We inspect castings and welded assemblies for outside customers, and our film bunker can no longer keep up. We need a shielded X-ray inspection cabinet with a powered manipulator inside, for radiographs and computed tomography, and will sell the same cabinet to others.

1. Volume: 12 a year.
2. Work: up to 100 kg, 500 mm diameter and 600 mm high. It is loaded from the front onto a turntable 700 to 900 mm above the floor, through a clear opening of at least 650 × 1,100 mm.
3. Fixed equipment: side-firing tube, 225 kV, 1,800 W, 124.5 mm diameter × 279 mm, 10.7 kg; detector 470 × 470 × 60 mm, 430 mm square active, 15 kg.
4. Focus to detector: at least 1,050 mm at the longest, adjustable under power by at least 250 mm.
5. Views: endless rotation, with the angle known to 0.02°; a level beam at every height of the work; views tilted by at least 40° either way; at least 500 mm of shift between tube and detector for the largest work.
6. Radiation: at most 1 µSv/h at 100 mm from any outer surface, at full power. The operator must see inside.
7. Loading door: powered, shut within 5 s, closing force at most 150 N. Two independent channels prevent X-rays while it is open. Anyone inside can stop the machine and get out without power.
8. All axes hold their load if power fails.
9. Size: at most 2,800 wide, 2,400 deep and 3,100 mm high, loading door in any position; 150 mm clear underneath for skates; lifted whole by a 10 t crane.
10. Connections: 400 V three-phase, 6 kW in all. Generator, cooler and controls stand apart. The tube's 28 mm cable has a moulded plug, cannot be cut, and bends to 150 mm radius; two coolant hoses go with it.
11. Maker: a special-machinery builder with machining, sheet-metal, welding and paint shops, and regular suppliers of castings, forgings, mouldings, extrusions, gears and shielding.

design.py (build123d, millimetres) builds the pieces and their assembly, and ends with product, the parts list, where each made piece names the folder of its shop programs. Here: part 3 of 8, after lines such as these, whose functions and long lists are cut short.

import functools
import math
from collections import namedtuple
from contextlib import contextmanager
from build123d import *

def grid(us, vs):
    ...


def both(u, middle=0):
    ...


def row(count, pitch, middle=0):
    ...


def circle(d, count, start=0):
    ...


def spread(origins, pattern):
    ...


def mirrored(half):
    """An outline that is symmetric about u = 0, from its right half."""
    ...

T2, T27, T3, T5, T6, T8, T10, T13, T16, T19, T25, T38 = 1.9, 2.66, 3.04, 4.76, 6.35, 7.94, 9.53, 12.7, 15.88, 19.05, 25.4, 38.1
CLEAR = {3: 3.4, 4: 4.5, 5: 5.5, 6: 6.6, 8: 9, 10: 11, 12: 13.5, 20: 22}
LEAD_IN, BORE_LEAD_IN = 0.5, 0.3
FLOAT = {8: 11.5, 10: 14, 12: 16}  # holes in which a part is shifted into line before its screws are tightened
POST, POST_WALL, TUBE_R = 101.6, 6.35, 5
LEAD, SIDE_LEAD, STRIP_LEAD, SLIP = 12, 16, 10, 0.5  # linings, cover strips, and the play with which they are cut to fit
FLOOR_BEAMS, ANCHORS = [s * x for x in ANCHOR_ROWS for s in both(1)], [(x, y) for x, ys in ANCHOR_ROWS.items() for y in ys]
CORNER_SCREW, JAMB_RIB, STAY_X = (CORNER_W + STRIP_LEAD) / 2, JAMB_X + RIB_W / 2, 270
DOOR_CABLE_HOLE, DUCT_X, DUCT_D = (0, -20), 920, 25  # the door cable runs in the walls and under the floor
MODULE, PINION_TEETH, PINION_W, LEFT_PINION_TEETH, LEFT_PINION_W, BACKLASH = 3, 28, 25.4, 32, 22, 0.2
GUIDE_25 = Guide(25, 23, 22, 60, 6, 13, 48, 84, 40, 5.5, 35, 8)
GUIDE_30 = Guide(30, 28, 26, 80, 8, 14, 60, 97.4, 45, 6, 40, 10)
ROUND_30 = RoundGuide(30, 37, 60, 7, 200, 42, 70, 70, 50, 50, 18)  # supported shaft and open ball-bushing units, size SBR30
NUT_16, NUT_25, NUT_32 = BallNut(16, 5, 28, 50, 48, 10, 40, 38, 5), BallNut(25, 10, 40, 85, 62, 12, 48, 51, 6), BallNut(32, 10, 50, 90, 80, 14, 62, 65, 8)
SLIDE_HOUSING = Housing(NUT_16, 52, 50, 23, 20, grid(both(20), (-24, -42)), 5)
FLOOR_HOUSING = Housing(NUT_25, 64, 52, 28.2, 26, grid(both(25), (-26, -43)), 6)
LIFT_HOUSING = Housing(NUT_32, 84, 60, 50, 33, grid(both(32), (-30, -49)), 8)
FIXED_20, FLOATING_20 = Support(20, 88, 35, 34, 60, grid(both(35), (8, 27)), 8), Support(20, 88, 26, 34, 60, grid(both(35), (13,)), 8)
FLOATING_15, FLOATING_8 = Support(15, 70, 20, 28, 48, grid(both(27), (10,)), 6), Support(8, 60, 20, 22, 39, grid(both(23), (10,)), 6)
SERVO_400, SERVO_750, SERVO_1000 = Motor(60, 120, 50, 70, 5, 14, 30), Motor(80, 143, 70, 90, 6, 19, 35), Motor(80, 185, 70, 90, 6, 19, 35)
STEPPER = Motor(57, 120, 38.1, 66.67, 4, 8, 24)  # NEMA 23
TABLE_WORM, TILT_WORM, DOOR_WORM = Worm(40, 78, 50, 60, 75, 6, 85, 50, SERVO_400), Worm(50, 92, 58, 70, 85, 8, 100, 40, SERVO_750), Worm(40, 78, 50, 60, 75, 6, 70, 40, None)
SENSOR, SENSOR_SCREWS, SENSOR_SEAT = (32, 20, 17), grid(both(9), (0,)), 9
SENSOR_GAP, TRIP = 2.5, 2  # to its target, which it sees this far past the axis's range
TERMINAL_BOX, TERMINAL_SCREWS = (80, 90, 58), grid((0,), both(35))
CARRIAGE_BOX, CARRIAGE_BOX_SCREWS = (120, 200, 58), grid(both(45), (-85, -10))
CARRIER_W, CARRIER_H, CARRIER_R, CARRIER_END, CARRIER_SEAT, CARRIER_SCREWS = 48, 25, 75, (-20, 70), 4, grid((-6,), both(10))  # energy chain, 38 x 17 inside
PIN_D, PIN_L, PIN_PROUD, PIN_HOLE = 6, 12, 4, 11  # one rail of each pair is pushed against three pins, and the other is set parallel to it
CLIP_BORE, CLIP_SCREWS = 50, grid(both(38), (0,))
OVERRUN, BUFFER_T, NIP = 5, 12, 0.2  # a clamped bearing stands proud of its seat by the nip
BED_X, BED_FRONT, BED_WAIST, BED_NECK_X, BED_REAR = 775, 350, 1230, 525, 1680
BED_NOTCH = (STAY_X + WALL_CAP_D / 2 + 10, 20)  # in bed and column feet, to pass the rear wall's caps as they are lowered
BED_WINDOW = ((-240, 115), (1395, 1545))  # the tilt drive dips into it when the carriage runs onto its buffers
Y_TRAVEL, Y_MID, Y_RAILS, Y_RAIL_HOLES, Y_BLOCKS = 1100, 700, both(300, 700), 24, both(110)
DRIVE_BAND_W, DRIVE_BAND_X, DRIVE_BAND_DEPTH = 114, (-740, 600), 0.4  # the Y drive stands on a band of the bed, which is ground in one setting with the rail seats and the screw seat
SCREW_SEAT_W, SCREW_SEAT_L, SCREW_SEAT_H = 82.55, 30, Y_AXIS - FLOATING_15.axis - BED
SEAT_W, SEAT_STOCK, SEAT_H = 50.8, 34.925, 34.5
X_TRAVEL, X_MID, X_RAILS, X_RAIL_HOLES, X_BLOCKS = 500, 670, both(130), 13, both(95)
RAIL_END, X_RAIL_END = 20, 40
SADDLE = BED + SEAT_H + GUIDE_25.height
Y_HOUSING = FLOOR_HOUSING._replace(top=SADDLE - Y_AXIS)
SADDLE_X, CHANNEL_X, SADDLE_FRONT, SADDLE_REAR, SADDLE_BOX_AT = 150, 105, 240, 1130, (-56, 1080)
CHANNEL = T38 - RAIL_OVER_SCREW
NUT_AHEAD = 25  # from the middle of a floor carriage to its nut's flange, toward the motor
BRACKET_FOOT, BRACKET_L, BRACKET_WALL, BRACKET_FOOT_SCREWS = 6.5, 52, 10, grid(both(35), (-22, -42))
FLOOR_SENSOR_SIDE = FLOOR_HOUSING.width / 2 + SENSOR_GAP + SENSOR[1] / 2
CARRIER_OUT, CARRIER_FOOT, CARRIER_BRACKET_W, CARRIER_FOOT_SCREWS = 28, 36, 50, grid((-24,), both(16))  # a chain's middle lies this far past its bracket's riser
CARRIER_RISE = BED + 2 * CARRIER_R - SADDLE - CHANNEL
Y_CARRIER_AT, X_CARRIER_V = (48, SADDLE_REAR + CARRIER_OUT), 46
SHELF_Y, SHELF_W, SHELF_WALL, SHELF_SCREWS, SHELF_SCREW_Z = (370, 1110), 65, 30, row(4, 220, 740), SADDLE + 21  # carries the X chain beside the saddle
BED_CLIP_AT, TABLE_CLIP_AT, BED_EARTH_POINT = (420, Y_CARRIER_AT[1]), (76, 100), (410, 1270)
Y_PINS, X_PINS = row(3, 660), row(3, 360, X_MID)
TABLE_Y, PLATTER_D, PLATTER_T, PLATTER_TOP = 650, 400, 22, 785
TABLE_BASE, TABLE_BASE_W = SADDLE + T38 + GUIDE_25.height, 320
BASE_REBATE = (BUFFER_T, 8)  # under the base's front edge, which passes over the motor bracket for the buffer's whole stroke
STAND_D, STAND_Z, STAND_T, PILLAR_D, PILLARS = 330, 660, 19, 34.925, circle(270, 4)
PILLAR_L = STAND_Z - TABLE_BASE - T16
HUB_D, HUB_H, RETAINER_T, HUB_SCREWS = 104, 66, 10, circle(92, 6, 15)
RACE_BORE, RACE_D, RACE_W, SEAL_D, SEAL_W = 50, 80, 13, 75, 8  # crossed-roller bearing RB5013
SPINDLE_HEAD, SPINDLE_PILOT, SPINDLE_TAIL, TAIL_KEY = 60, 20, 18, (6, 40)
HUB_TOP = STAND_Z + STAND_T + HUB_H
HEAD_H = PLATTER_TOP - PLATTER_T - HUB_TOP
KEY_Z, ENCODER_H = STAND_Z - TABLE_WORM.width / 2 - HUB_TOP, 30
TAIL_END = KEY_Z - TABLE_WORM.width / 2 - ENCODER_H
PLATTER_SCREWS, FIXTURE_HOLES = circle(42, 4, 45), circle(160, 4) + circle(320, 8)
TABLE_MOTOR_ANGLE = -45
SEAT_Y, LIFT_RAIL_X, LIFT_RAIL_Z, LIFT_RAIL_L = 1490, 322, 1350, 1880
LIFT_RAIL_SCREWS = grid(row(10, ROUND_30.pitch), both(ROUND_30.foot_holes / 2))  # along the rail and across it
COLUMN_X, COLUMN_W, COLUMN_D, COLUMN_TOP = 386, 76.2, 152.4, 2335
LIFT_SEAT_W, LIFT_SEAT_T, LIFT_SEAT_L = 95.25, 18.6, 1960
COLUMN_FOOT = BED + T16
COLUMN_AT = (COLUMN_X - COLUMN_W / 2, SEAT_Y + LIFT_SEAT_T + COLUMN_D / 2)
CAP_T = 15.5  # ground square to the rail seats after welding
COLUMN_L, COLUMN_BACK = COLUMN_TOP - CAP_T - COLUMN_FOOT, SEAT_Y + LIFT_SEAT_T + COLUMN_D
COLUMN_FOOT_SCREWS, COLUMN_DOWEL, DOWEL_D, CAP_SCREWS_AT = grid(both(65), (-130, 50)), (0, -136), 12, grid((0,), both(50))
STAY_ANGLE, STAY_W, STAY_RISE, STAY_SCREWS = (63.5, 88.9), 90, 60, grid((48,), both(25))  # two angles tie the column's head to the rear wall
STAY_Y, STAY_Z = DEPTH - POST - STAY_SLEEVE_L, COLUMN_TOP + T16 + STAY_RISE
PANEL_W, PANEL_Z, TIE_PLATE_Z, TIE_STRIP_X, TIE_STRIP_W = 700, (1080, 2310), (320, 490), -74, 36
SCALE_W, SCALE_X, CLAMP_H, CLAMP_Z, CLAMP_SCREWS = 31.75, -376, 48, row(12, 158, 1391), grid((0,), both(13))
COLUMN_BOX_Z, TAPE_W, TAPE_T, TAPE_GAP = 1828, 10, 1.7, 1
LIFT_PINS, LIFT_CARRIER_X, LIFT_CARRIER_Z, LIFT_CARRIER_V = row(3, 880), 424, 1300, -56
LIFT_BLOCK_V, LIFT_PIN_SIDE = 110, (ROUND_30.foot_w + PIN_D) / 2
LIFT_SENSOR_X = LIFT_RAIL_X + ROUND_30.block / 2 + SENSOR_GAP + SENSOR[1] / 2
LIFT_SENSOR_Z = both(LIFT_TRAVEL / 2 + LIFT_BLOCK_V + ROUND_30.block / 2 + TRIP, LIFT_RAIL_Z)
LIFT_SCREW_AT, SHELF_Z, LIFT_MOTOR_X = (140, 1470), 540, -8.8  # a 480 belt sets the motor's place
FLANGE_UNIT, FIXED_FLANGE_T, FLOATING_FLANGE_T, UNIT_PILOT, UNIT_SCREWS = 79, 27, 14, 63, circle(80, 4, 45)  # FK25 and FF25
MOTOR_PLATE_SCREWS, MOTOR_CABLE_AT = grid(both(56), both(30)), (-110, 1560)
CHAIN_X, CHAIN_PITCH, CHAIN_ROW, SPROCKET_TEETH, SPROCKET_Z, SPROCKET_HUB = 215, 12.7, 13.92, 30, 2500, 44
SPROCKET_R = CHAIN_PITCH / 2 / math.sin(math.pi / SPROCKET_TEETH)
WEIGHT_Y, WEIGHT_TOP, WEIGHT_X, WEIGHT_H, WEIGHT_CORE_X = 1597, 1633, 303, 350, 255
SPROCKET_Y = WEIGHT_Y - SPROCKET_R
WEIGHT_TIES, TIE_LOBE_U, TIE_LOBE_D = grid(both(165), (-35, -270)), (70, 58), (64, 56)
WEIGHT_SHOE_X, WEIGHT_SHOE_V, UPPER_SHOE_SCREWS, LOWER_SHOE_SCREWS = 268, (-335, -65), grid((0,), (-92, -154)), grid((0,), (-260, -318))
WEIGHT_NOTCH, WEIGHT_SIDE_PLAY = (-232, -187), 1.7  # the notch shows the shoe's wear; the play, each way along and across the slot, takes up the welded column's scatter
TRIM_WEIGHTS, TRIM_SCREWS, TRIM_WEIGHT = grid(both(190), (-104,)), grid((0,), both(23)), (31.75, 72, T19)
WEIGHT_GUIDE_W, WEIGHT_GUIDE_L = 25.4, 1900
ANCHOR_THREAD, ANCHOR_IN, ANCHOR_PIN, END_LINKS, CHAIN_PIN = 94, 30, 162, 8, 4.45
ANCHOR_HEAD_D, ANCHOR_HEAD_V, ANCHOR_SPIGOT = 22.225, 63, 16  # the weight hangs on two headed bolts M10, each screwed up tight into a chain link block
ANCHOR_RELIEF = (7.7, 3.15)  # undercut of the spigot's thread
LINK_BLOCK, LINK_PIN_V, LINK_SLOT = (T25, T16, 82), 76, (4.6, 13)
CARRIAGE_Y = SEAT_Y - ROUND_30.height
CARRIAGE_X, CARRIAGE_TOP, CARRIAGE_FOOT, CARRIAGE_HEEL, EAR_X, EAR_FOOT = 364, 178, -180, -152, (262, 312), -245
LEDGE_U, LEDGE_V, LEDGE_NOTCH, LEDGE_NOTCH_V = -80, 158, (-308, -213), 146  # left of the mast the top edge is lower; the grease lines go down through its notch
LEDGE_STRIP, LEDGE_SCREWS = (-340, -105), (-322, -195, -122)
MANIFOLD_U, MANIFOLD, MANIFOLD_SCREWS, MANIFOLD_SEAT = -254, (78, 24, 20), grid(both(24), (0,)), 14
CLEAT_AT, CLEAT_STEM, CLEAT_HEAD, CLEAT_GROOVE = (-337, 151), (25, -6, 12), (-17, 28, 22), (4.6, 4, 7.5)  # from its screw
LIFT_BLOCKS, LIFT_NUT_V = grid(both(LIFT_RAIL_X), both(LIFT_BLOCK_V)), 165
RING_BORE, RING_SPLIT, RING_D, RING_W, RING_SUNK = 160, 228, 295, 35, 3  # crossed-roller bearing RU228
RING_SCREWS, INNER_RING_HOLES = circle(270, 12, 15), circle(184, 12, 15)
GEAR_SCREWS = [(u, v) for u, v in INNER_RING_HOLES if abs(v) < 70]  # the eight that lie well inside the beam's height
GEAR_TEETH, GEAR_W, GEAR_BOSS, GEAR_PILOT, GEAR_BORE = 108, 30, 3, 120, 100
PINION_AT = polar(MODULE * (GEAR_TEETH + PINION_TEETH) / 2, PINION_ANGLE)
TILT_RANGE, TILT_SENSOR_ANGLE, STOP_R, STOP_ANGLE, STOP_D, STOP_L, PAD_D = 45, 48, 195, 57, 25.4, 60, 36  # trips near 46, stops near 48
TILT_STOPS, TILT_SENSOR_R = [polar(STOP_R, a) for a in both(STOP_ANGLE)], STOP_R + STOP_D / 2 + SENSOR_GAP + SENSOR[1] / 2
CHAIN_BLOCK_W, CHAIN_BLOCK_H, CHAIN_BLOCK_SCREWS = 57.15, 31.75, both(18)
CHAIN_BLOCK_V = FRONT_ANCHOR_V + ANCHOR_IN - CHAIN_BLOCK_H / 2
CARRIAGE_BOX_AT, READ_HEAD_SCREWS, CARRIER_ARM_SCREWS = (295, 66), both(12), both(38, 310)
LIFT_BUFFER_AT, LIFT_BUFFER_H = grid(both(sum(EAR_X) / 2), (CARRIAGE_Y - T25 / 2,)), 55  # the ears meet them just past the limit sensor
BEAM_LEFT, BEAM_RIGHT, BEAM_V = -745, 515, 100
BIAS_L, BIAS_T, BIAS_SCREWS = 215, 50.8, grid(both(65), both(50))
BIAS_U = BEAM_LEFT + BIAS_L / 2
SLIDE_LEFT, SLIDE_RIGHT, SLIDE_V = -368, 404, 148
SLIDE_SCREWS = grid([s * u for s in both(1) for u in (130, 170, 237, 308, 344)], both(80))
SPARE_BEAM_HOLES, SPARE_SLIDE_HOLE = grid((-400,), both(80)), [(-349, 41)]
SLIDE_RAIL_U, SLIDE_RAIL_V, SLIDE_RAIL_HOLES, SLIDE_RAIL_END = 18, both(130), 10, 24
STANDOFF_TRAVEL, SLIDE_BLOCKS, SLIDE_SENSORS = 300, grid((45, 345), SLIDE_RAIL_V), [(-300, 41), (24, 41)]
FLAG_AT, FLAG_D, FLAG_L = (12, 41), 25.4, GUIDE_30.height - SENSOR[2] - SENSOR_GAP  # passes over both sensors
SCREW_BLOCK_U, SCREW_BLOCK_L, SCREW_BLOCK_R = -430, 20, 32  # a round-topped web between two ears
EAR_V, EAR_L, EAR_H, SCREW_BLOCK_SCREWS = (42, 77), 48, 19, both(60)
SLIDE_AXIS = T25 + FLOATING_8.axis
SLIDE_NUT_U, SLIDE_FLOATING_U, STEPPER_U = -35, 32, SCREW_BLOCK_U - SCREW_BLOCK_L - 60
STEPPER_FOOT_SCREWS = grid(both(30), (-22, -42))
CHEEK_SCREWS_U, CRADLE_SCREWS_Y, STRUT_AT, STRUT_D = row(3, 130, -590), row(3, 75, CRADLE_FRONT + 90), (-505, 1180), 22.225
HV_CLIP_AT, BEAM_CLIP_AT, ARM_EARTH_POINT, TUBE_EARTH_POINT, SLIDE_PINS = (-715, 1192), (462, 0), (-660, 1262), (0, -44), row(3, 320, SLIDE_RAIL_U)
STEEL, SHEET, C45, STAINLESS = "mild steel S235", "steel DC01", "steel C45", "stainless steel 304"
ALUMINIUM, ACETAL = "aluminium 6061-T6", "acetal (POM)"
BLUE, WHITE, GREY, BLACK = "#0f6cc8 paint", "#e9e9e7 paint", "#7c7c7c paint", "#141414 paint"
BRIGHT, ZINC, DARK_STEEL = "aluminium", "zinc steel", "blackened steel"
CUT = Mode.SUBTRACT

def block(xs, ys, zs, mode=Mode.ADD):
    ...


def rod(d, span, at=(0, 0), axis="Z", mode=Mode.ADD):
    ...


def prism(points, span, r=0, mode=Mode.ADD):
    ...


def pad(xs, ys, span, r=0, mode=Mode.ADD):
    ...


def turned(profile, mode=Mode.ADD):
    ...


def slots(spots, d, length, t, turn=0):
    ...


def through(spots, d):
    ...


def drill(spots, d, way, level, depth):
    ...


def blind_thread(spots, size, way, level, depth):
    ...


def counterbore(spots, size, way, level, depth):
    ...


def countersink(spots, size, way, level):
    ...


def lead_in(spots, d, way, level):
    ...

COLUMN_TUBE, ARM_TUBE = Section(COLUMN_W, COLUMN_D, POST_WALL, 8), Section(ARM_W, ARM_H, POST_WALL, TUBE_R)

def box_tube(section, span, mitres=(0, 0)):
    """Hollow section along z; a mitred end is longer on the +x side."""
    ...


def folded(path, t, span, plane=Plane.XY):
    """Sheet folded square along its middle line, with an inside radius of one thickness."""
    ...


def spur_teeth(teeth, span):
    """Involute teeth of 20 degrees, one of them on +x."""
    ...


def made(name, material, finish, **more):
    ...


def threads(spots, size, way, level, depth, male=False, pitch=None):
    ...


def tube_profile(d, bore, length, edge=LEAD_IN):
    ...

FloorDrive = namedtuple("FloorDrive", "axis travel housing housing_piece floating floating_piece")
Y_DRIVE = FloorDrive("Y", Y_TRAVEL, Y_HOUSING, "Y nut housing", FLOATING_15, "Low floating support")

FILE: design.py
X_DRIVE = FloorDrive("X", X_TRAVEL, FLOOR_HOUSING, "Floor nut housing", FLOATING_20, "Floating support")
Stations = namedtuple("Stations", "floating fixed motor sensors")


def stations(travel):
    """Faces of the two supports and the motor, and the limit sensors, from the middle of the stroke."""
    end = travel / 2 + OVERRUN + BUFFER_T
    fixed = NUT_AHEAD + NUT_25.flange_t + end
    return Stations(NUT_AHEAD + NUT_25.flange_t - NUT_25.length - end, fixed, fixed + 123, both(travel / 2 + FLOOR_HOUSING.length / 2 + TRIP))


def drive_holes(drive):
    """The tapped holes of supports, motor bracket and sensors, as (across, toward the motor), with their sizes."""
    at = stations(drive.travel)
    return [(spread([(0, at.fixed)], FIXED_20.holes) + spread([(0, at.motor)], BRACKET_FOOT_SCREWS), 8),
            ([(u, at.floating - s) for u, s in drive.floating.holes], drive.floating.screw),
            ([(FLOOR_SENSOR_SIDE, s + u) for s in at.sensors for u, _ in SENSOR_SCREWS], 3)]


def block_holes(guide, centres):
    return spread(centres, grid(both(guide.holes / 2), both(guide.holes / 2)))


def pin_side(guide):
    return (guide.rail_w + PIN_D) / 2


def quarter_turn(spots):
    return [(-v, u) for u, v in spots]


COLUMNS = grid(both(COLUMN_AT[0]), (COLUMN_AT[1],))
ALL_ANCHORS = [(s * x, y) for x, y in ANCHORS for s in both(1)]
Y_BLOCK_SCREWS = block_holes(GUIDE_25, grid(Y_BLOCKS, [y - Y_MID for y in Y_RAILS]))
Y_NUT_SCREWS = [(-NUT_AHEAD - s, u) for u, s in FLOOR_HOUSING.holes]
X_BLOCK_SCREWS = block_holes(GUIDE_25, grid(X_RAILS, X_BLOCKS))
X_NUT_SCREWS = [(u, -NUT_AHEAD - s) for u, s in FLOOR_HOUSING.holes]
SADDLE_SEAT = 9


def from_y_mid(spots):
    return [(x, y - Y_MID) for x, y in spots]


@made("Bed", STEEL, "#3a3d42 paint")
def make_bed():
    with BuildPart() as part:
        prism(from_y_mid(mirrored([(BED_X, BED_FRONT), (BED_X, BED_WAIST), (BED_NECK_X, BED_WAIST), (BED_NECK_X, BED_REAR)])), (0, T13), 20)
        for x, y in grid(both(475), both(150)):
            pad(both(170, x), both(65, y), (0, T13), 20, CUT)
        pad(BED_WINDOW[0], [y - Y_MID for y in BED_WINDOW[1]], (0, T13), 20, CUT)
        pad(both(BED_NOTCH[0]), both(BED_NOTCH[1], BED_REAR - Y_MID), (0, T13), 10, CUT)
        block(DRIVE_BAND_X, both(DRIVE_BAND_W / 2), (T13 - DRIVE_BAND_DEPTH, T13), CUT)
        for spots, size in drive_holes(Y_DRIVE):
            through([(-s, -u) for u, s in spots], size)
        through(from_y_mid(ALL_ANCHORS), FLOAT[12])
        through(from_y_mid(LIFT_BUFFER_AT), 8)
        through(from_y_mid([(Y_CARRIER_AT[0] - u, Y_CARRIER_AT[1] + v) for u, v in CARRIER_SCREWS]), 5)
        through(from_y_mid(spread(COLUMNS, COLUMN_FOOT_SCREWS)), 10)
        through(from_y_mid(spread(COLUMNS, [COLUMN_DOWEL])), DOWEL_D)
        through(from_y_mid(spread([BED_CLIP_AT], quarter_turn(CLIP_SCREWS)) + [BED_EARTH_POINT]), 6)
    return part.part


Y_RAIL_L = (Y_RAIL_HOLES - 1) * GUIDE_25.pitch + 2 * RAIL_END


@made("Floor rail seat", STEEL, "#3a3d42 paint")
def make_floor_rail_seat():
    with BuildPart() as part:
        block(both(SEAT_W / 2), (0, SEAT_H), both(Y_RAIL_L / 2 + 10))
        blind_thread(grid((0,), row(Y_RAIL_HOLES, GUIDE_25.pitch)), 6, "+Y", SEAT_H, 15)
        drill(grid((pin_side(GUIDE_25),), Y_PINS), PIN_D, "+Y", SEAT_H, PIN_HOLE)
    return part.part


@made("Screw seat", STEEL, "#3a3d42 paint")
def make_screw_seat():  # bears the Y screw's floating support, whose screws pass through it into the bed
    with BuildPart() as part:
        block(both(SCREW_SEAT_W / 2), (0, SCREW_SEAT_H), both(SCREW_SEAT_L / 2, FLOATING_15.length / 2))
        drill(FLOATING_15.holes, CLEAR[FLOATING_15.screw], "+Y", SCREW_SEAT_H, SCREW_SEAT_H)
    return part.part


CARRIER_BRACKET_PATH = [(-CARRIER_FOOT, T3 / 2), (-T3 / 2, T3 / 2), (-T3 / 2, CARRIER_RISE - T3 / 2), (CARRIER_OUT + CARRIER_W / 2, CARRIER_RISE - T3 / 2)]

@made("Carrier bracket", STEEL, ZINC)
def make_carrier_bracket():  # holds the moving end of a floor axis's energy chain, which leaves along z
    with BuildPart() as part:
        folded(CARRIER_BRACKET_PATH, T3, both(CARRIER_BRACKET_W / 2))
        drill(CARRIER_FOOT_SCREWS, CLEAR[6], "+Y", T3, T3)
        drill([(CARRIER_OUT + v, s * u) for u, v in CARRIER_SCREWS for s in both(1)], 5, "+Y", CARRIER_RISE, T3)
    return part.part


SHELF_PATH = [(T3 / 2, SHELF_WALL), (T3 / 2, -T3 / 2), (SHELF_W, -T3 / 2)]
X_CARRIER_AT = (TABLE_BASE_W / 2 + CARRIER_OUT, X_MID + X_CARRIER_V, TABLE_BASE + T16 + CARRIER_RISE - 2 * CARRIER_R)


@made("Carrier shelf", STEEL, ZINC)
def make_carrier_shelf():  # keeps the X chain and its cables off the Y screw and rails; z runs toward the door
    with BuildPart() as part:
        folded(SHELF_PATH, T3, (-SHELF_Y[1], -SHELF_Y[0]))
        drill([(SHELF_SCREW_Z - X_CARRIER_AT[2], -y) for y in SHELF_SCREWS], CLEAR[5], "+X", T3, T3)
        drill([(X_CARRIER_AT[0] - SADDLE_X + v, u - X_CARRIER_AT[1]) for u, v in CARRIER_SCREWS], 5, "+Y", 0, T3)
    return part.part


@made("Saddle", ALUMINIUM, BRIGHT)
def make_saddle():
    with BuildPart() as part:
        ends = (SADDLE_FRONT - Y_MID, SADDLE_REAR - Y_MID)
        pad(both(SADDLE_X), ends, (0, T38), 6)
        block(both(CHANNEL_X), ends, (CHANNEL, T38), CUT)
        through(Y_BLOCK_SCREWS + Y_NUT_SCREWS, CLEAR[6])
        counterbore(Y_BLOCK_SCREWS + Y_NUT_SCREWS, 6, "+Z", T38, T38 - SADDLE_SEAT)
        blind_thread(grid(X_RAILS, row(X_RAIL_HOLES, GUIDE_25.pitch, X_MID - Y_MID)), 6, "+Z", T38, 15)
        for spots, size in drive_holes(X_DRIVE):
            through([(u, X_MID - Y_MID - s) for u, s in spots], size)
        through(from_y_mid(spread([SADDLE_BOX_AT], TERMINAL_SCREWS)), 5)
        through(from_y_mid([(Y_CARRIER_AT[0] + v, SADDLE_REAR + u) for u, v in CARRIER_FOOT_SCREWS]), 6)
        drill(from_y_mid(grid((X_RAILS[0] + pin_side(GUIDE_25),), X_PINS)), PIN_D, "+Z", T38, PIN_HOLE)
        blind_thread([(y - Y_MID, SHELF_SCREW_Z - SADDLE) for y in SHELF_SCREWS], 5, "+X", SADDLE_X, 11)
    return part.part


def flange_holes(nut):
    return circle(nut.pcd, 4, 45)


def nut_housing(h):
    """The nut's flange bears on z = 0; the carriage lies on its top."""
    with BuildPart() as part:
        block(both(h.width / 2), (-h.under, h.top), (-h.length, 0))
        through([(0, 0)], h.nut.body + 0.1)
        lead_in([(0, 0)], h.nut.body + 0.1, "+Z", 0)
        blind_thread(flange_holes(h.nut), h.nut.screw, "+Z", 0, 2 * h.nut.screw + 4)
        blind_thread(h.holes, h.screw, "+Y", h.top, 2.5 * h.screw + 2)
    return part.part


@made("Floor nut housing", ALUMINIUM, BRIGHT)
def make_floor_nut_housing():
    return nut_housing(FLOOR_HOUSING)


@made("Y nut housing", ALUMINIUM, BRIGHT)
def make_y_nut_housing():
    return nut_housing(Y_HOUSING)


@made("Lift nut housing", ALUMINIUM, BRIGHT)
def make_lift_nut_housing():
    return nut_housing(LIFT_HOUSING)


@made("Slide nut housing", ALUMINIUM, BRIGHT)
def make_slide_nut_housing():
    return nut_housing(SLIDE_HOUSING)


def motor_holes(motor):
    return circle(motor.pcd, 4, 45)


def motor_bracket(motor, axis, holes, screw):
    """The motor's face bears on z = 0, on a pilot."""
    with BuildPart() as part:
        half = holes[-1][0] + screw + 1
        block(both(half), (-axis, motor.flange / 2 + 4), (-BRACKET_WALL, 0))
        block(both(half), (-axis, BRACKET_FOOT - axis), (-BRACKET_L, 0))
        drill([(0, 0)], motor.pilot + 0.1, "+Z", 0, BRACKET_WALL)
        lead_in([(0, 0)], motor.pilot + 0.1, "+Z", 0)
        drill(motor_holes(motor), motor.screw, "+Z", 0, BRACKET_WALL)
        drill(holes, CLEAR[screw], "+Y", BRACKET_FOOT - axis, BRACKET_FOOT)
    return part.part


@made("Servo bracket", ALUMINIUM, BRIGHT)
def make_servo_bracket():
    return motor_bracket(SERVO_400, FIXED_20.axis, BRACKET_FOOT_SCREWS, 8)


@made("Stepper bracket", ALUMINIUM, BLACK)
def make_stepper_bracket():
    return motor_bracket(STEPPER, SLIDE_AXIS, STEPPER_FOOT_SCREWS, 6)


# ==== Turntable

@made("Table base", ALUMINIUM, BLUE)
def make_table_base():
    with BuildPart() as part:
        pad(both(TABLE_BASE_W / 2), both(TABLE_BASE_W / 2), (0, T16), 12)
        block(both(TABLE_BASE_W / 2), (-TABLE_BASE_W / 2, BASE_REBATE[0] - TABLE_BASE_W / 2), (0, BASE_REBATE[1]), CUT)
        through(X_BLOCK_SCREWS + X_NUT_SCREWS, CLEAR[6])
        counterbore(X_BLOCK_SCREWS + X_NUT_SCREWS, 6, "+Z", T16, T16 - SADDLE_SEAT)
        through(PILLARS, CLEAR[10])
        countersink(PILLARS, 10, "-Z", 0)
        through(spread([TABLE_CLIP_AT], quarter_turn(CLIP_SCREWS)) + spread([(TABLE_BASE_W / 2, X_CARRIER_V)], CARRIER_FOOT_SCREWS), 6)
    return part.part


PILLAR_PROFILE, STRUT_PROFILE, STOP_PROFILE = tube_profile(PILLAR_D, 0, PILLAR_L), tube_profile(STRUT_D, 0, 2 * BEAM_V), tube_profile(STOP_D, 0, STOP_L)
FLAG_PROFILE = tube_profile(FLAG_D, 0, FLAG_L)


@made("Table pillar", STEEL, BLUE)
def make_table_pillar():
    with BuildPart() as part:
        turned(PILLAR_PROFILE)
        blind_thread([(0, 0)], 10, "+Z", PILLAR_L, 24)
        blind_thread([(0, 0)], 10, "-Z", 0, 24)
    return part.part


def bored_disc(d, bore, t, edge):
    return [(bore / 2 + LEAD_IN, 0), *tube_profile(d, bore, t, edge)[1:-1], (bore / 2 + LEAD_IN, t), (bore / 2, t - LEAD_IN), (bore / 2, LEAD_IN)]


STAND_PROFILE = bored_disc(STAND_D, TABLE_WORM.pilot + 0.04, STAND_T, 1)
TABLE_WORM_SCREWS = circle(TABLE_WORM.pcd, 4, 45 + TABLE_MOTOR_ANGLE)


@made("Stand plate", ALUMINIUM, BLUE)
def make_stand_plate():
    with BuildPart() as part:
        turned(STAND_PROFILE)
        through(PILLARS, CLEAR[10])
        countersink(PILLARS, 10, "+Z", STAND_T)
        through(TABLE_WORM_SCREWS, CLEAR[6])
        counterbore(TABLE_WORM_SCREWS, 6, "+Z", STAND_T, 8)
        through(HUB_SCREWS, 6)
    return part.part


HUB_PROFILE = [(22, -5), (TABLE_WORM.pilot / 2 - LEAD_IN, -5), (TABLE_WORM.pilot / 2, LEAD_IN - 5), (TABLE_WORM.pilot / 2, 0), *tube_profile(HUB_D, 0, HUB_H - NIP)[1:-1],
               (RACE_D / 2 + LEAD_IN, HUB_H - NIP), (RACE_D / 2, HUB_H - NIP - LEAD_IN), (RACE_D / 2, HUB_H - RACE_W), (36.5, HUB_H - RACE_W), (36.5, 36), (22, 36)]


@made("Table hub", STEEL, "#9a9a9a paint")
def make_table_hub():
    with BuildPart() as part:
        turned(HUB_PROFILE)
        through(HUB_SCREWS, CLEAR[6])
    return part.part


RETAINER_PROFILE = [*tube_profile(HUB_D, 70, RETAINER_T)[:-1], (SEAL_D / 2 + LEAD_IN, RETAINER_T), (SEAL_D / 2, RETAINER_T - LEAD_IN),
                    (SEAL_D / 2, RETAINER_T - SEAL_W), (35, RETAINER_T - SEAL_W)]


@made("Bearing retainer", STEEL, ZINC)
def make_bearing_retainer():
    with BuildPart() as part:
        turned(RETAINER_PROFILE)
        through(HUB_SCREWS, CLEAR[6])
    return part.part


SPINDLE_THREAD, SPINDLE_NECK = (-26, -RACE_W), STAND_Z + 7 - HUB_TOP
SPINDLE_PROFILE = [(0, TAIL_END), (SPINDLE_TAIL / 2 - 1, TAIL_END), (SPINDLE_TAIL / 2, TAIL_END + 1), (SPINDLE_TAIL / 2, SPINDLE_NECK), (15, SPINDLE_NECK), (15, SPINDLE_THREAD[0]),
                   (RACE_BORE / 2 - 1, SPINDLE_THREAD[0]), (RACE_BORE / 2, SPINDLE_THREAD[0] + 1), (RACE_BORE / 2, 0), (SPINDLE_HEAD / 2, 0), (SPINDLE_HEAD / 2, HEAD_H - 1),
                   (SPINDLE_HEAD / 2 - 1, HEAD_H), (SPINDLE_PILOT / 2 - 0.02, HEAD_H), (SPINDLE_PILOT / 2 - 0.02, HEAD_H + 4), (SPINDLE_PILOT / 2 - 1, HEAD_H + 5), (0, HEAD_H + 5)]
KEY_FLOOR = SPINDLE_TAIL / 2 - 3.5


def key_shape(mode=Mode.ADD, at=0.0, floor=0.0):
    with BuildSketch(Plane((floor, 0, at), x_dir=(0, 0, 1), z_dir=(1, 0, 0))) as slot:
        SlotOverall(TAIL_KEY[1], TAIL_KEY[0])
    extrude(slot.sketch, TAIL_KEY[0], mode=mode)


@made("Table spindle", C45, "steel")
def make_table_spindle():
    with BuildPart() as part:
        turned(SPINDLE_PROFILE)
        key_shape(CUT, KEY_Z, KEY_FLOOR)
        blind_thread(PLATTER_SCREWS, 8, "+Z", HEAD_H, 11)
    return part.part


PLATTER_PROFILE = bored_disc(PLATTER_D, SPINDLE_PILOT, PLATTER_T, 1)


@made("Platter", ALUMINIUM, BLACK)
def make_platter():
    with BuildPart() as part:
        turned(PLATTER_PROFILE)
        through(PLATTER_SCREWS, CLEAR[8])
        counterbore(PLATTER_SCREWS, 8, "+Z", PLATTER_T, 10)
        through(FIXTURE_HOLES, 8)
    return part.part


# ==== Column

@made("Column foot", STEEL, WHITE)
def make_column_foot():
    with BuildPart() as part:
        heel, shoulder = COLUMN_AT[0] - BED_NOTCH[0], BED_REAR - BED_NOTCH[1] - COLUMN_AT[1]
        prism(mirrored([(85, -154), (85, shoulder), (heel, shoulder), (heel, 90)]), (0, T16), 6)
        through(COLUMN_FOOT_SCREWS, CLEAR[12])  # wide, for the welded column's scatter
        through([COLUMN_DOWEL], DOWEL_D)
        through([(0, 0)], 20)  # vents the post
    return part.part


COLUMN_BOX_HOLES = spread([(0, COLUMN_BOX_Z - COLUMN_FOOT)], [(-35, v) for _, v in TERMINAL_SCREWS] + [(35, v) for _, v in TERMINAL_SCREWS])


@made("Column post", STEEL, "#8d8d8d paint")
def make_column_post():
    with BuildPart() as part:
        box_tube(COLUMN_TUBE, (0, COLUMN_L))
        drill(COLUMN_BOX_HOLES, 5, "-X", -COLUMN_W / 2, POST_WALL)
    return part.part


@made("Column cap", STEEL, WHITE)
def make_column_cap():
    with BuildPart() as part:
        pad(both(COLUMN_W / 2), both(COLUMN_D / 2), (0, CAP_T), COLUMN_TUBE.r)
        through(CAP_SCREWS_AT, 12)
        through([(0, 0)], DOWEL_D)
    return part.part


LIFT_SEAT_X = COLUMN_X - LIFT_SEAT_W / 2


def lift_seat(side, spots, size):
    """Seen from the front: x to the right, z up, and the ground face on y = 0."""
    with BuildPart() as part:
        block(both(LIFT_SEAT_W / 2), (0, LIFT_SEAT_T), both(LIFT_SEAT_L / 2))
        blind_thread([(side * (LIFT_RAIL_X - LIFT_SEAT_X) + across, along) for along, across in LIFT_RAIL_SCREWS], 6, "-Y", 0, 12)
        blind_thread([(x - side * LIFT_SEAT_X, z - LIFT_RAIL_Z) for x, z in spots], size, "-Y", 0, 12)
        if side > 0:
            drill(grid((LIFT_RAIL_X - LIFT_SEAT_X + LIFT_PIN_SIDE,), LIFT_PINS), PIN_D, "-Y", 0, PIN_HOLE)
    return part.part


@made("Left rail seat", STEEL, "#9c9c9c paint")
def make_left_rail_seat():
    return lift_seat(-1, spread(grid((SCALE_X,), CLAMP_Z), CLAMP_SCREWS), 5)


@made("Right rail seat", STEEL, "#9c9c9c paint")
def make_right_rail_seat():
    return lift_seat(1, spread(grid((LIFT_SENSOR_X,), LIFT_SENSOR_Z), quarter_turn(SENSOR_SCREWS)), 3)


@made("Sensor packer", ALUMINIUM, BRIGHT)
def make_sensor_packer():  # lifts a limit sensor to the side of the bushing units
    with BuildPart() as part:
        block(both(SENSOR[0] / 2), both(T19 / 2), (0, T13))
        through(SENSOR_SCREWS, CLEAR[3])
    return part.part


@made("Weight guide", STEEL, "#9c9c9c paint")
def make_weight_guide():
    with BuildPart() as part:
        block(both(WEIGHT_GUIDE_W / 2), both(T13 / 2), both(WEIGHT_GUIDE_L / 2))
    return part.part


@made("Back panel", SHEET, "#f2f2f2 paint")
def make_back_panel():
    with BuildPart() as part:
        block(both(PANEL_W / 2), (0, PANEL_Z[1] - PANEL_Z[0]), (0, T3))
    return part.part


@made("Column tie", SHEET, GREY)
def make_column_tie():
    with BuildPart() as part:
        block(both(PANEL_W / 2), (0, TIE_PLATE_Z[1] - TIE_PLATE_Z[0]), (0, T3))
    return part.part


@made("Tie strip", SHEET, "#b4b4b4 paint")
def make_tie_strip():  # a perforated stiffener on the back panel
    with BuildPart() as part:
        block(both(TIE_STRIP_W / 2), (TIE_PLATE_Z[0] - LIFT_RAIL_Z, PANEL_Z[1] - LIFT_RAIL_Z), (0, T3))
        through(grid((6,), row(25, 74, -3)), 9)
    return part.part


@made("Screw shelf", STEEL, WHITE)
def make_screw_shelf():  # the lower support floats on it, and is tightened with the nut run down
    with BuildPart() as part:
        seat, face = COLUMN_X - LIFT_SEAT_W - LIFT_SCREW_AT[0], SEAT_Y - LIFT_SCREW_AT[1]
        prism([(-44, -46), (46, -46), (seat - 30, face), (seat, face), (seat, 48), (-44, 48)], (0, T16))
        through([(0, 0)], 42)
        through(UNIT_SCREWS, FLOAT[8])
    return part.part


def carrier_plate(start, screws):
    """Upright, with the middle of the lift's energy chain on x = 0."""
    with BuildPart() as part:
        block((start - LIFT_CARRIER_X, CARRIER_W / 2 + 4), both(20), (0, T6))
        through([(v, -u) for u, v in CARRIER_SCREWS], 5)
        if screws:
            through([(x - LIFT_CARRIER_X, 0) for x in screws], CLEAR[6])
    return part.part


@made("Carrier lug", STEEL, GREY)
def make_carrier_lug():  # on the right post, for the lift chain's fixed end
    return carrier_plate(COLUMN_X, ())


@made("Carrier arm", STEEL, ZINC)
def make_carrier_arm():  # on the carriage, for its moving end
    return carrier_plate(CARRIER_ARM_SCREWS[0] - 12, CARRIER_ARM_SCREWS)


def from_sprockets(spots):
    return [(x, y - SPROCKET_Y) for x, y in spots]


LIFT_MOTOR_AT = (LIFT_MOTOR_X, LIFT_SCREW_AT[1])


@made("Top plate", STEEL, WHITE)
def make_top_plate():  # shifted into line with the nut run up, then screwed down, and reamed with the caps for two dowels
    with BuildPart() as part:
        pad(both(COLUMN_X + 10), (-112, 126), (0, T16), 8)
        (x, y), (u, v) = from_sprockets([LIFT_MOTOR_AT, LIFT_SCREW_AT])
        pad(both(44, x), (-130, y + 64), (0, T16), 4, CUT)
        for a, b in grid(both(CHAIN_X), both(SPROCKET_R)):
            pad(both(20, a), both(14, b), (0, T16), 4, CUT)
        through([(u, v)], UNIT_PILOT + 0.3)
        through(spread([(u, v)], UNIT_SCREWS) + spread([(x, y)], MOTOR_PLATE_SCREWS), 8)
        through(from_sprockets(spread(COLUMNS, CAP_SCREWS_AT)), FLOAT[12])
        through(from_sprockets(COLUMNS), DOWEL_D)
        through(from_sprockets([MOTOR_CABLE_AT]), DUCT_D)
        through(from_sprockets([(x + s, STAY_Y - reach) for x in both(STAY_X) for reach, s in STAY_SCREWS]), 10)
    return part.part


@made("Head stay", STEEL, WHITE)
def make_head_stay():  # screwed to its wall boss, and to the top plate once the column is plumb
    with BuildPart() as part:
        foot, leg = STAY_ANGLE
        prism([(0, 0), (foot, 0), (foot, T10), (T10, T10), (T10, leg), (0, leg)], both(STAY_W / 2))
        drill(STAY_SCREWS, FLOAT[10], "-Y", 0, T10)
        drill([(STAY_RISE, 0)], FLOAT[12], "-X", 0, T10)
    return part.part


@made("Sprocket cheek", STEEL, WHITE)
def make_sprocket_cheek():
    with BuildPart() as part:
        rise = SPROCKET_Z - COLUMN_TOP - T16
        prism(mirrored([(28, 0), (28, rise)]), (0, T10))
        rod(56, (0, T10), (0, rise))
        through([(0, rise)], 20.3)
    return part.part


@made("Lift motor plate", STEEL, ZINC)
def make_lift_motor_plate():  # its slots set the belt's tension
    with BuildPart() as part:
        pad(both(74), both(46), (0, T6), 5)
        through([(0, 0)], SERVO_1000.pilot + 0.3)
        through(motor_holes(SERVO_1000), SERVO_1000.screw)
        slots(MOTOR_PLATE_SCREWS, CLEAR[8], 6, T6)
    return part.part


@made("Motor packer", STEEL, ZINC)
def make_motor_packer():  # raises the lift motor to the level of the screw's pulley
    with BuildPart() as part:
        pad((-12, 18), both(46), (0, T16), 3)
        through([(0, v) for _, v in MOTOR_PLATE_SCREWS[:2]], CLEAR[8])
    return part.part


SCALE_Z, SCALE_L = sum(CLAMP_Z) / len(CLAMP_Z), LIFT_SEAT_L - 90


@made("Scale carrier", ALUMINIUM, "#f2f2f2 paint")
def make_scale_carrier():  # the magnetic tape is stuck to its outer edge
    with BuildPart() as part:
        block(both(SCALE_W / 2), both(T13 / 2), both(SCALE_L / 2))
        drill(spread([(0, z - SCALE_Z) for z in CLAMP_Z], CLAMP_SCREWS), 6.2, "-Y", -T13 / 2, T13)
    return part.part


@made("Scale clamp", ALUMINIUM, BLUE)
def make_scale_clamp():
    with BuildPart() as part:
        pad(both(SCALE_W / 2), both(CLAMP_H / 2), (0, T6), 2)
        through(CLAMP_SCREWS, CLEAR[5])
    return part.part


# ==== Counterweight: three plates, each with its origin at the middle of its top edge

WEIGHT_SHOES = grid(both(WEIGHT_SHOE_X), (0,))
ALL_SHOE_SCREWS = spread(WEIGHT_SHOES, UPPER_SHOE_SCREWS + LOWER_SHOE_SCREWS)


@made("Front weight", STEEL, BLUE)
def make_front_weight():
    with BuildPart() as part:
        block(both(WEIGHT_X), (-WEIGHT_H, 0), (0, T38))
        for x in both(WEIGHT_X):
            pad(both(WEIGHT_X - WEIGHT_CORE_X - 4, x), WEIGHT_NOTCH, (0, T38), 4, CUT)
        through(WEIGHT_TIES, CLEAR[10])
        through(ALL_SHOE_SCREWS, CLEAR[8])
        blind_thread(spread(TRIM_WEIGHTS, TRIM_SCREWS), 6, "+Z", T38, 14)
    return part.part


WEIGHT_ANCHORS = grid(both(CHAIN_X), (T38 / 2,))


@made("Core weight", STEEL, BLUE, threads=threads(WEIGHT_ANCHORS, 10, "+Y", 0, ANCHOR_IN + 4))
def make_core_weight():
    with BuildPart() as part:
        block(both(WEIGHT_CORE_X), (-WEIGHT_H, 0), (0, T38))
        through(WEIGHT_TIES, CLEAR[10])
        blind_thread(WEIGHT_ANCHORS, 10, "+Y", 0, ANCHOR_IN + 4)
    return part.part


@made("Rear weight", STEEL, BLUE)
def make_rear_weight():
    with BuildPart() as part:
        block(both(WEIGHT_X), (-WEIGHT_H, 0), (0, T38))
        blind_thread(WEIGHT_TIES, 10, "+Z", T38, 22)
        blind_thread(ALL_SHOE_SCREWS, 8, "+Z", T38, 24)
    return part.part


SHOE_SLOT_X, SHOE_SLOT_W = COLUMN_X - COLUMN_W - WEIGHT_GUIDE_W - WEIGHT_SIDE_PLAY - WEIGHT_SHOE_X, T13 + 2 * WEIGHT_SIDE_PLAY


@made("Weight shoe", ACETAL, "black plastic")
def make_weight_shoe():  # its slot runs on the weight guide
    with BuildPart() as part:
        block((WEIGHT_CORE_X + SLIP - WEIGHT_SHOE_X, WEIGHT_X - WEIGHT_SHOE_X), WEIGHT_SHOE_V, (0, T38))
        block((SHOE_SLOT_X, WEIGHT_X), WEIGHT_SHOE_V, both(SHOE_SLOT_W / 2, T38 / 2), CUT)
        through(UPPER_SHOE_SCREWS + LOWER_SHOE_SCREWS, CLEAR[8])
    return part.part


SHOE_COVER_U = (WEIGHT_CORE_X - WEIGHT_SHOE_X, WEIGHT_X - WEIGHT_SHOE_X)


@made("Shoe cover", STEEL, BLUE)
def make_shoe_cover():  # it is cut back round the lobe of the upper tie plate
    with BuildPart() as part:
        x, v = WEIGHT_TIES[2]
        pad(SHOE_COVER_U, (WEIGHT_NOTCH[1], 0), (0, T6), 2)
        rod(TIE_LOBE_D[0] + 2, (0, T6), (x + TIE_LOBE_U[0] - WEIGHT_SHOE_X, v), mode=CUT)
        through(UPPER_SHOE_SCREWS, CLEAR[8])
    return part.part


@made("Lower shoe cover", STEEL, BLUE)
def make_lower_shoe_cover():
    with BuildPart() as part:
        block(SHOE_COVER_U, (-WEIGHT_H, WEIGHT_NOTCH[0]), (0, T6))
        fillet(part.edges().filter_by(Axis.Z).group_by(Axis.Y)[-1], 20)
        through(LOWER_SHOE_SCREWS, CLEAR[8])
    return part.part


def tie_plate(half, lobe_u, lobe_d, notch=0):
    """A bar under a tie screw, which ends in a round lobe."""
    with BuildPart() as part:
        pad((-lobe_u, 27), both(half), (0, T8), 2)
        rod(lobe_d, (0, T8), (-lobe_u, 0))
        if notch:
            rod(notch, (0, T8), (lobe_d / 2 - lobe_u - 2, half), mode=CUT)
        through([(0, 0)], CLEAR[10])
        countersink([(0, 0)], 10, "+Z", T8)
    return part.part


@made("Upper tie plate", STEEL, ZINC)
def make_upper_tie_plate():
    return tie_plate(27, TIE_LOBE_U[0], TIE_LOBE_D[0], notch=14)


@made("Lower tie plate", STEEL, WHITE)
def make_lower_tie_plate():
    return tie_plate(26, TIE_LOBE_U[1], TIE_LOBE_D[1])


@made("Trim weight", STEEL, WHITE)
def make_trim_weight():
    with BuildPart() as part:
        block(both(TRIM_WEIGHT[0] / 2), both(TRIM_WEIGHT[1] / 2), (0, TRIM_WEIGHT[2]))
        through(TRIM_SCREWS, CLEAR[6])
    return part.part


ANCHOR_TOP, ANCHOR_CONE = ANCHOR_HEAD_V + ANCHOR_SPIGOT, ANCHOR_HEAD_V - 1 - (ANCHOR_HEAD_D - 10) / 2
ANCHOR_PROFILE = [(0, -ANCHOR_IN), (4, -ANCHOR_IN), (5, 1 - ANCHOR_IN), (5, ANCHOR_CONE), (ANCHOR_HEAD_D / 2, ANCHOR_HEAD_V - 1), (ANCHOR_HEAD_D / 2, ANCHOR_HEAD_V),
                  (5, ANCHOR_HEAD_V), (5, ANCHOR_TOP - 1), (4, ANCHOR_TOP), (0, ANCHOR_TOP)]


@made("Anchor bolt", C45, DARK_STEEL, threads=threads([(0, 0)], 10, "-Z", -ANCHOR_IN, ANCHOR_IN + 2, True) + threads([(0, 0)], 10, "+Z", ANCHOR_TOP, ANCHOR_SPIGOT - ANCHOR_RELIEF[1], True))
def make_anchor_bolt():
    with BuildPart() as part:
        turned(ANCHOR_PROFILE)
        root, top = ANCHOR_RELIEF[0] / 2, ANCHOR_HEAD_V + ANCHOR_RELIEF[1]
        turned([(root, ANCHOR_HEAD_V), (ANCHOR_HEAD_D, ANCHOR_HEAD_V), (ANCHOR_HEAD_D, top), (root, top)], CUT)
    return part.part


@made("Chain link block", STEEL, "#f2f2f2 paint", threads=threads([(0, 0)], 10, "-Z", 0, ANCHOR_SPIGOT + 4))
def make_chain_link_block():
    with BuildPart() as part:
        w, t, length = LINK_BLOCK
        block(both(w / 2), both(t / 2), (0, length))
        block(both(LINK_SLOT[0] / 2), both(t / 2), (length - LINK_SLOT[1], length), CUT)
        drill([(0, LINK_PIN_V)], CLEAR[4], "+X", w / 2, w)
        blind_thread([(0, 0)], 10, "-Z", 0, ANCHOR_SPIGOT + 4)
    return part.part


# ==== Lift carriage and C-arm: plates stand upright, with z toward the door

LIFT_BLOCK_SCREWS = block_holes(ROUND_30, LIFT_BLOCKS)
LIFT_NUT_SCREWS = spread([(LIFT_SCREW_AT[0], LIFT_NUT_V)], LIFT_HOUSING.holes)
ALL_CHAIN_BLOCK_SCREWS = spread(grid(both(CHAIN_X), (CHAIN_BLOCK_V,)), grid(CHAIN_BLOCK_SCREWS, (0,)))
TILT_WORM_SCREWS = spread([PINION_AT], circle(TILT_WORM.pcd, 4, 45))
TILT_SENSORS = [Rot(0, 0, a) * Pos(TILT_SENSOR_R, 0) * Rot(0, 0, turn) for a, turn in zip(both(TILT_SENSOR_ANGLE), (90, -90))]
CARRIAGE_SEAT = T25 - 9

@made("Lift carriage", ALUMINIUM, BLUE)
def make_lift_carriage():
    with BuildPart() as part:
        half = [(EAR_X[0], CARRIAGE_FOOT), (EAR_X[0], EAR_FOOT), (EAR_X[1], EAR_FOOT), (EAR_X[1], CARRIAGE_HEEL), (CARRIAGE_X, CARRIAGE_HEEL)]
        top = [(CARRIAGE_X, CARRIAGE_TOP), (LEDGE_U, CARRIAGE_TOP), (LEDGE_U, LEDGE_V), (-CARRIAGE_X, LEDGE_V)]
        tongue = [(PINION_AT[0] + u, v) for u, v in ((-48, CARRIAGE_FOOT), (-48, EAR_FOOT - 6), (48, EAR_FOOT - 6), (48, CARRIAGE_FOOT))]
        prism(tongue + half + top + mirrored(half)[len(half):], (0, T25), 8)
        pad(LEDGE_NOTCH, (LEDGE_NOTCH_V, CARRIAGE_TOP), (0, T25), 8, CUT)
        drill([(0, 0)], RING_D + 0.06, "+Z", T25, RING_SUNK)  # pilot of the tilt bearing
        drill([(0, 0)], RING_SPLIT + 8, "+Z", T25, RING_SUNK + 2)
        through([PINION_AT], TILT_WORM.pilot + 0.06)
        lead_in([(0, 0)], RING_D + 0.06, "+Z", T25)
        through(LIFT_BLOCK_SCREWS + LIFT_NUT_SCREWS + ALL_CHAIN_BLOCK_SCREWS + TILT_WORM_SCREWS, CLEAR[8])
        counterbore(LIFT_BLOCK_SCREWS + LIFT_NUT_SCREWS + ALL_CHAIN_BLOCK_SCREWS, 8, "+Z", T25, T25 - CARRIAGE_SEAT)
        through(RING_SCREWS + TILT_STOPS, CLEAR[10])
        counterbore(RING_SCREWS + TILT_STOPS, 10, "-Z", 0, 11)
        blind_thread([tuple((place * Pos(u, v)).position)[:2] for place in TILT_SENSORS for u, v in SENSOR_SCREWS], 3, "+Z", T25, 10)
        blind_thread(spread([CARRIAGE_BOX_AT], CARRIAGE_BOX_SCREWS), 5, "+Z", T25, 12)
        blind_thread(grid(CARRIER_ARM_SCREWS, (LIFT_CARRIER_V,)), 6, "+Z", T25, 12)
        blind_thread(grid(READ_HEAD_SCREWS, (T25 / 2,)), 4, "-X", -CARRIAGE_X, 12)
        blind_thread(grid(LEDGE_SCREWS, (T25 / 2,)), 5, "+Y", LEDGE_V, 11)
        blind_thread([CLEAT_AT], 4, "+Z", T25, 10)
    return part.part


@made("Ledge strip", STAINLESS, "stainless steel")
def make_ledge_strip():  # bridges the notch in the carriage's top edge, and bears the grease manifold
    with BuildPart() as part:
        block(LEDGE_STRIP, both(T25 / 2), (0, T6))
        through(grid(LEDGE_SCREWS, (0,)), CLEAR[5])
        countersink(grid(LEDGE_SCREWS, (0,)), 5, "+Z", T6)
        through(spread([(MANIFOLD_U, 0)], MANIFOLD_SCREWS), 5)
    return part.part


@made("Cable cleat", ACETAL, "white plastic")
def make_cable_cleat():  # grips the read head's cable at the carriage's corner
    with BuildPart() as part:
        (w, foot, neck), (left, right, top) = CLEAT_STEM, CLEAT_HEAD
        prism([(w / 2, foot), (w / 2, neck), (right, neck), (right, top), (left, top), (left, foot)], (0, T8), 3)
        block((left, right), both(CLEAT_GROOVE[0] / 2, CLEAT_GROOVE[2]), (0, CLEAT_GROOVE[1]), CUT)
        through([(0, 0)], CLEAR[4])
    return part.part


CHAIN_BLOCK_REACH = SPROCKET_Y - SPROCKET_R - CARRIAGE_Y


@made("Chain block", STEEL, ZINC, threads=threads([(0, -CHAIN_BLOCK_REACH)], 12, "+Y", CHAIN_BLOCK_H / 2, CHAIN_BLOCK_H))
def make_chain_block():
    with BuildPart() as part:
        block(both(CHAIN_BLOCK_W / 2), both(CHAIN_BLOCK_H / 2), (-CHAIN_BLOCK_REACH - 20, 0))
        blind_thread(grid(CHAIN_BLOCK_SCREWS, (0,)), 8, "+Z", 0, 17)
        drill([(0, -CHAIN_BLOCK_REACH)], 12, "+Y", CHAIN_BLOCK_H / 2, CHAIN_BLOCK_H)
    return part.part


@made("Stop post", STEEL, ZINC)
def make_stop_post():
    with BuildPart() as part:
        turned(STOP_PROFILE)
        blind_thread([(0, 0)], 10, "-Z", 0, 24)
    return part.part


@made("Limit flag", STEEL, ZINC)
def make_limit_flag():
    with BuildPart() as part:
        turned(FLAG_PROFILE)
        blind_thread([(0, 0)], 6, "-Z", 0, 13)
    return part.part


GEAR_FACE, GEAR_TIP = GEAR_BOSS + GEAR_W, MODULE * (GEAR_TEETH / 2 + 1)
GEAR_PROFILE = [(GEAR_BORE / 2, -4), (RING_BORE / 2 - LEAD_IN, -4), (RING_BORE / 2 - 0.02, LEAD_IN - 4), (RING_BORE / 2 - 0.02, 0), (RING_SPLIT / 2 - 6, 0), (RING_SPLIT / 2 - 6, GEAR_BOSS),
                (GEAR_TIP, GEAR_BOSS), (GEAR_TIP, GEAR_FACE), (GEAR_PILOT / 2, GEAR_FACE), (GEAR_PILOT / 2, GEAR_FACE + 5 - LEAD_IN), (GEAR_PILOT / 2 - LEAD_IN, GEAR_FACE + 5), (GEAR_BORE / 2, GEAR_FACE + 5)]


@made("Tilt gear", C45, DARK_STEEL)
def make_tilt_gear():
    with BuildPart() as part:
        spur_teeth(GEAR_TEETH, (GEAR_BOSS, GEAR_FACE))
        through([(0, 0)], GEAR_BORE + 10)
        turned(GEAR_PROFILE[:5] + [(GEAR_PROFILE[4][0], GEAR_FACE)] + GEAR_PROFILE[8:])
        through(GEAR_SCREWS, CLEAR[10])
    return part.part


SCREW_BLOCK_HOLES = grid((SCREW_BLOCK_U - EAR_L / 2,), SCREW_BLOCK_SCREWS)
BEAM_SEAT, BEAM_STOP_SEAT = T38 - 11, 15


@made("Cross beam", ALUMINIUM, "#a9a9a9 paint")
def make_cross_beam():
    with BuildPart() as part:
        block((BEAM_LEFT, BEAM_RIGHT), both(BEAM_V), (0, T38))
        through([(0, 0)], GEAR_PILOT + 0.06)
        through(GEAR_SCREWS, CLEAR[10])
        counterbore(GEAR_SCREWS, 10, "+Z", T38, T38 - BEAM_SEAT)
        through([(STOP_R, 0)], CLEAR[10])
        counterbore([(STOP_R, 0)], 10, "+Z", T38, T38 - BEAM_STOP_SEAT)
        through(SPARE_BEAM_HOLES, CLEAR[8])
        counterbore(SPARE_BEAM_HOLES, 8, "+Z", T38, 9)
        blind_thread(SLIDE_SCREWS + SCREW_BLOCK_HOLES, 8, "+Z", T38, 20)
        blind_thread([(STEPPER_U - s, v) for v, s in STEPPER_FOOT_SCREWS] + spread([BEAM_CLIP_AT], CLIP_SCREWS), 6, "+Z", T38, 15)
        for way, level in zip(("-Y", "+Y"), both(BEAM_V)):
            blind_thread(grid(CHEEK_SCREWS_U, (T38 / 2,)), 8, way, level, 20)
        blind_thread(spread([(BIAS_U, 0)], BIAS_SCREWS), 10, "-Z", 0, 23)
    return part.part


@made("Bias weight", STEEL, GREY)
def make_bias_weight():  # keeps the tube's side the heavier at every stand-off and tilt, so that gear and worm always bear on one flank
    with BuildPart() as part:
        pad(both(BIAS_L / 2), both(BEAM_V), (0, BIAS_T), 10)
        through(BIAS_SCREWS, CLEAR[10])
    return part.part


SLIDE_RAIL_SCREWS = grid(row(SLIDE_RAIL_HOLES, GUIDE_30.pitch, SLIDE_RAIL_U), SLIDE_RAIL_V)


@made("Slide plate", ALUMINIUM, "#f0f0f0 paint")
def make_slide_plate():
    with BuildPart() as part:
        block((SLIDE_LEFT, SLIDE_RIGHT), both(SLIDE_V), (0, T25))
        through(SLIDE_SCREWS, CLEAR[8])
        counterbore(SLIDE_SCREWS, 8, "+Z", T25, T25 - CARRIAGE_SEAT)
        through(SLIDE_RAIL_SCREWS, 8)
        through(SPARE_SLIDE_HOLE, 12)
        drill(grid(SLIDE_PINS, (SLIDE_RAIL_V[1] - pin_side(GUIDE_30),)), PIN_D, "+Z", T25, PIN_HOLE)
        blind_thread(spread(SLIDE_SENSORS, SENSOR_SCREWS), 3, "+Z", T25, 10)
        blind_thread([(SLIDE_FLOATING_U + s, v) for v, s in FLOATING_8.holes], FLOATING_8.screw, "+Z", T25, 16)
    return part.part


BALL_6001, BEARING_CAP_SCREWS = (12, 28, 8), grid(both(17), both(15))
BEARING_FACE = SCREW_BLOCK_L + NIP
BEARING_SEAT = BEARING_FACE - 2 * BALL_6001[2]
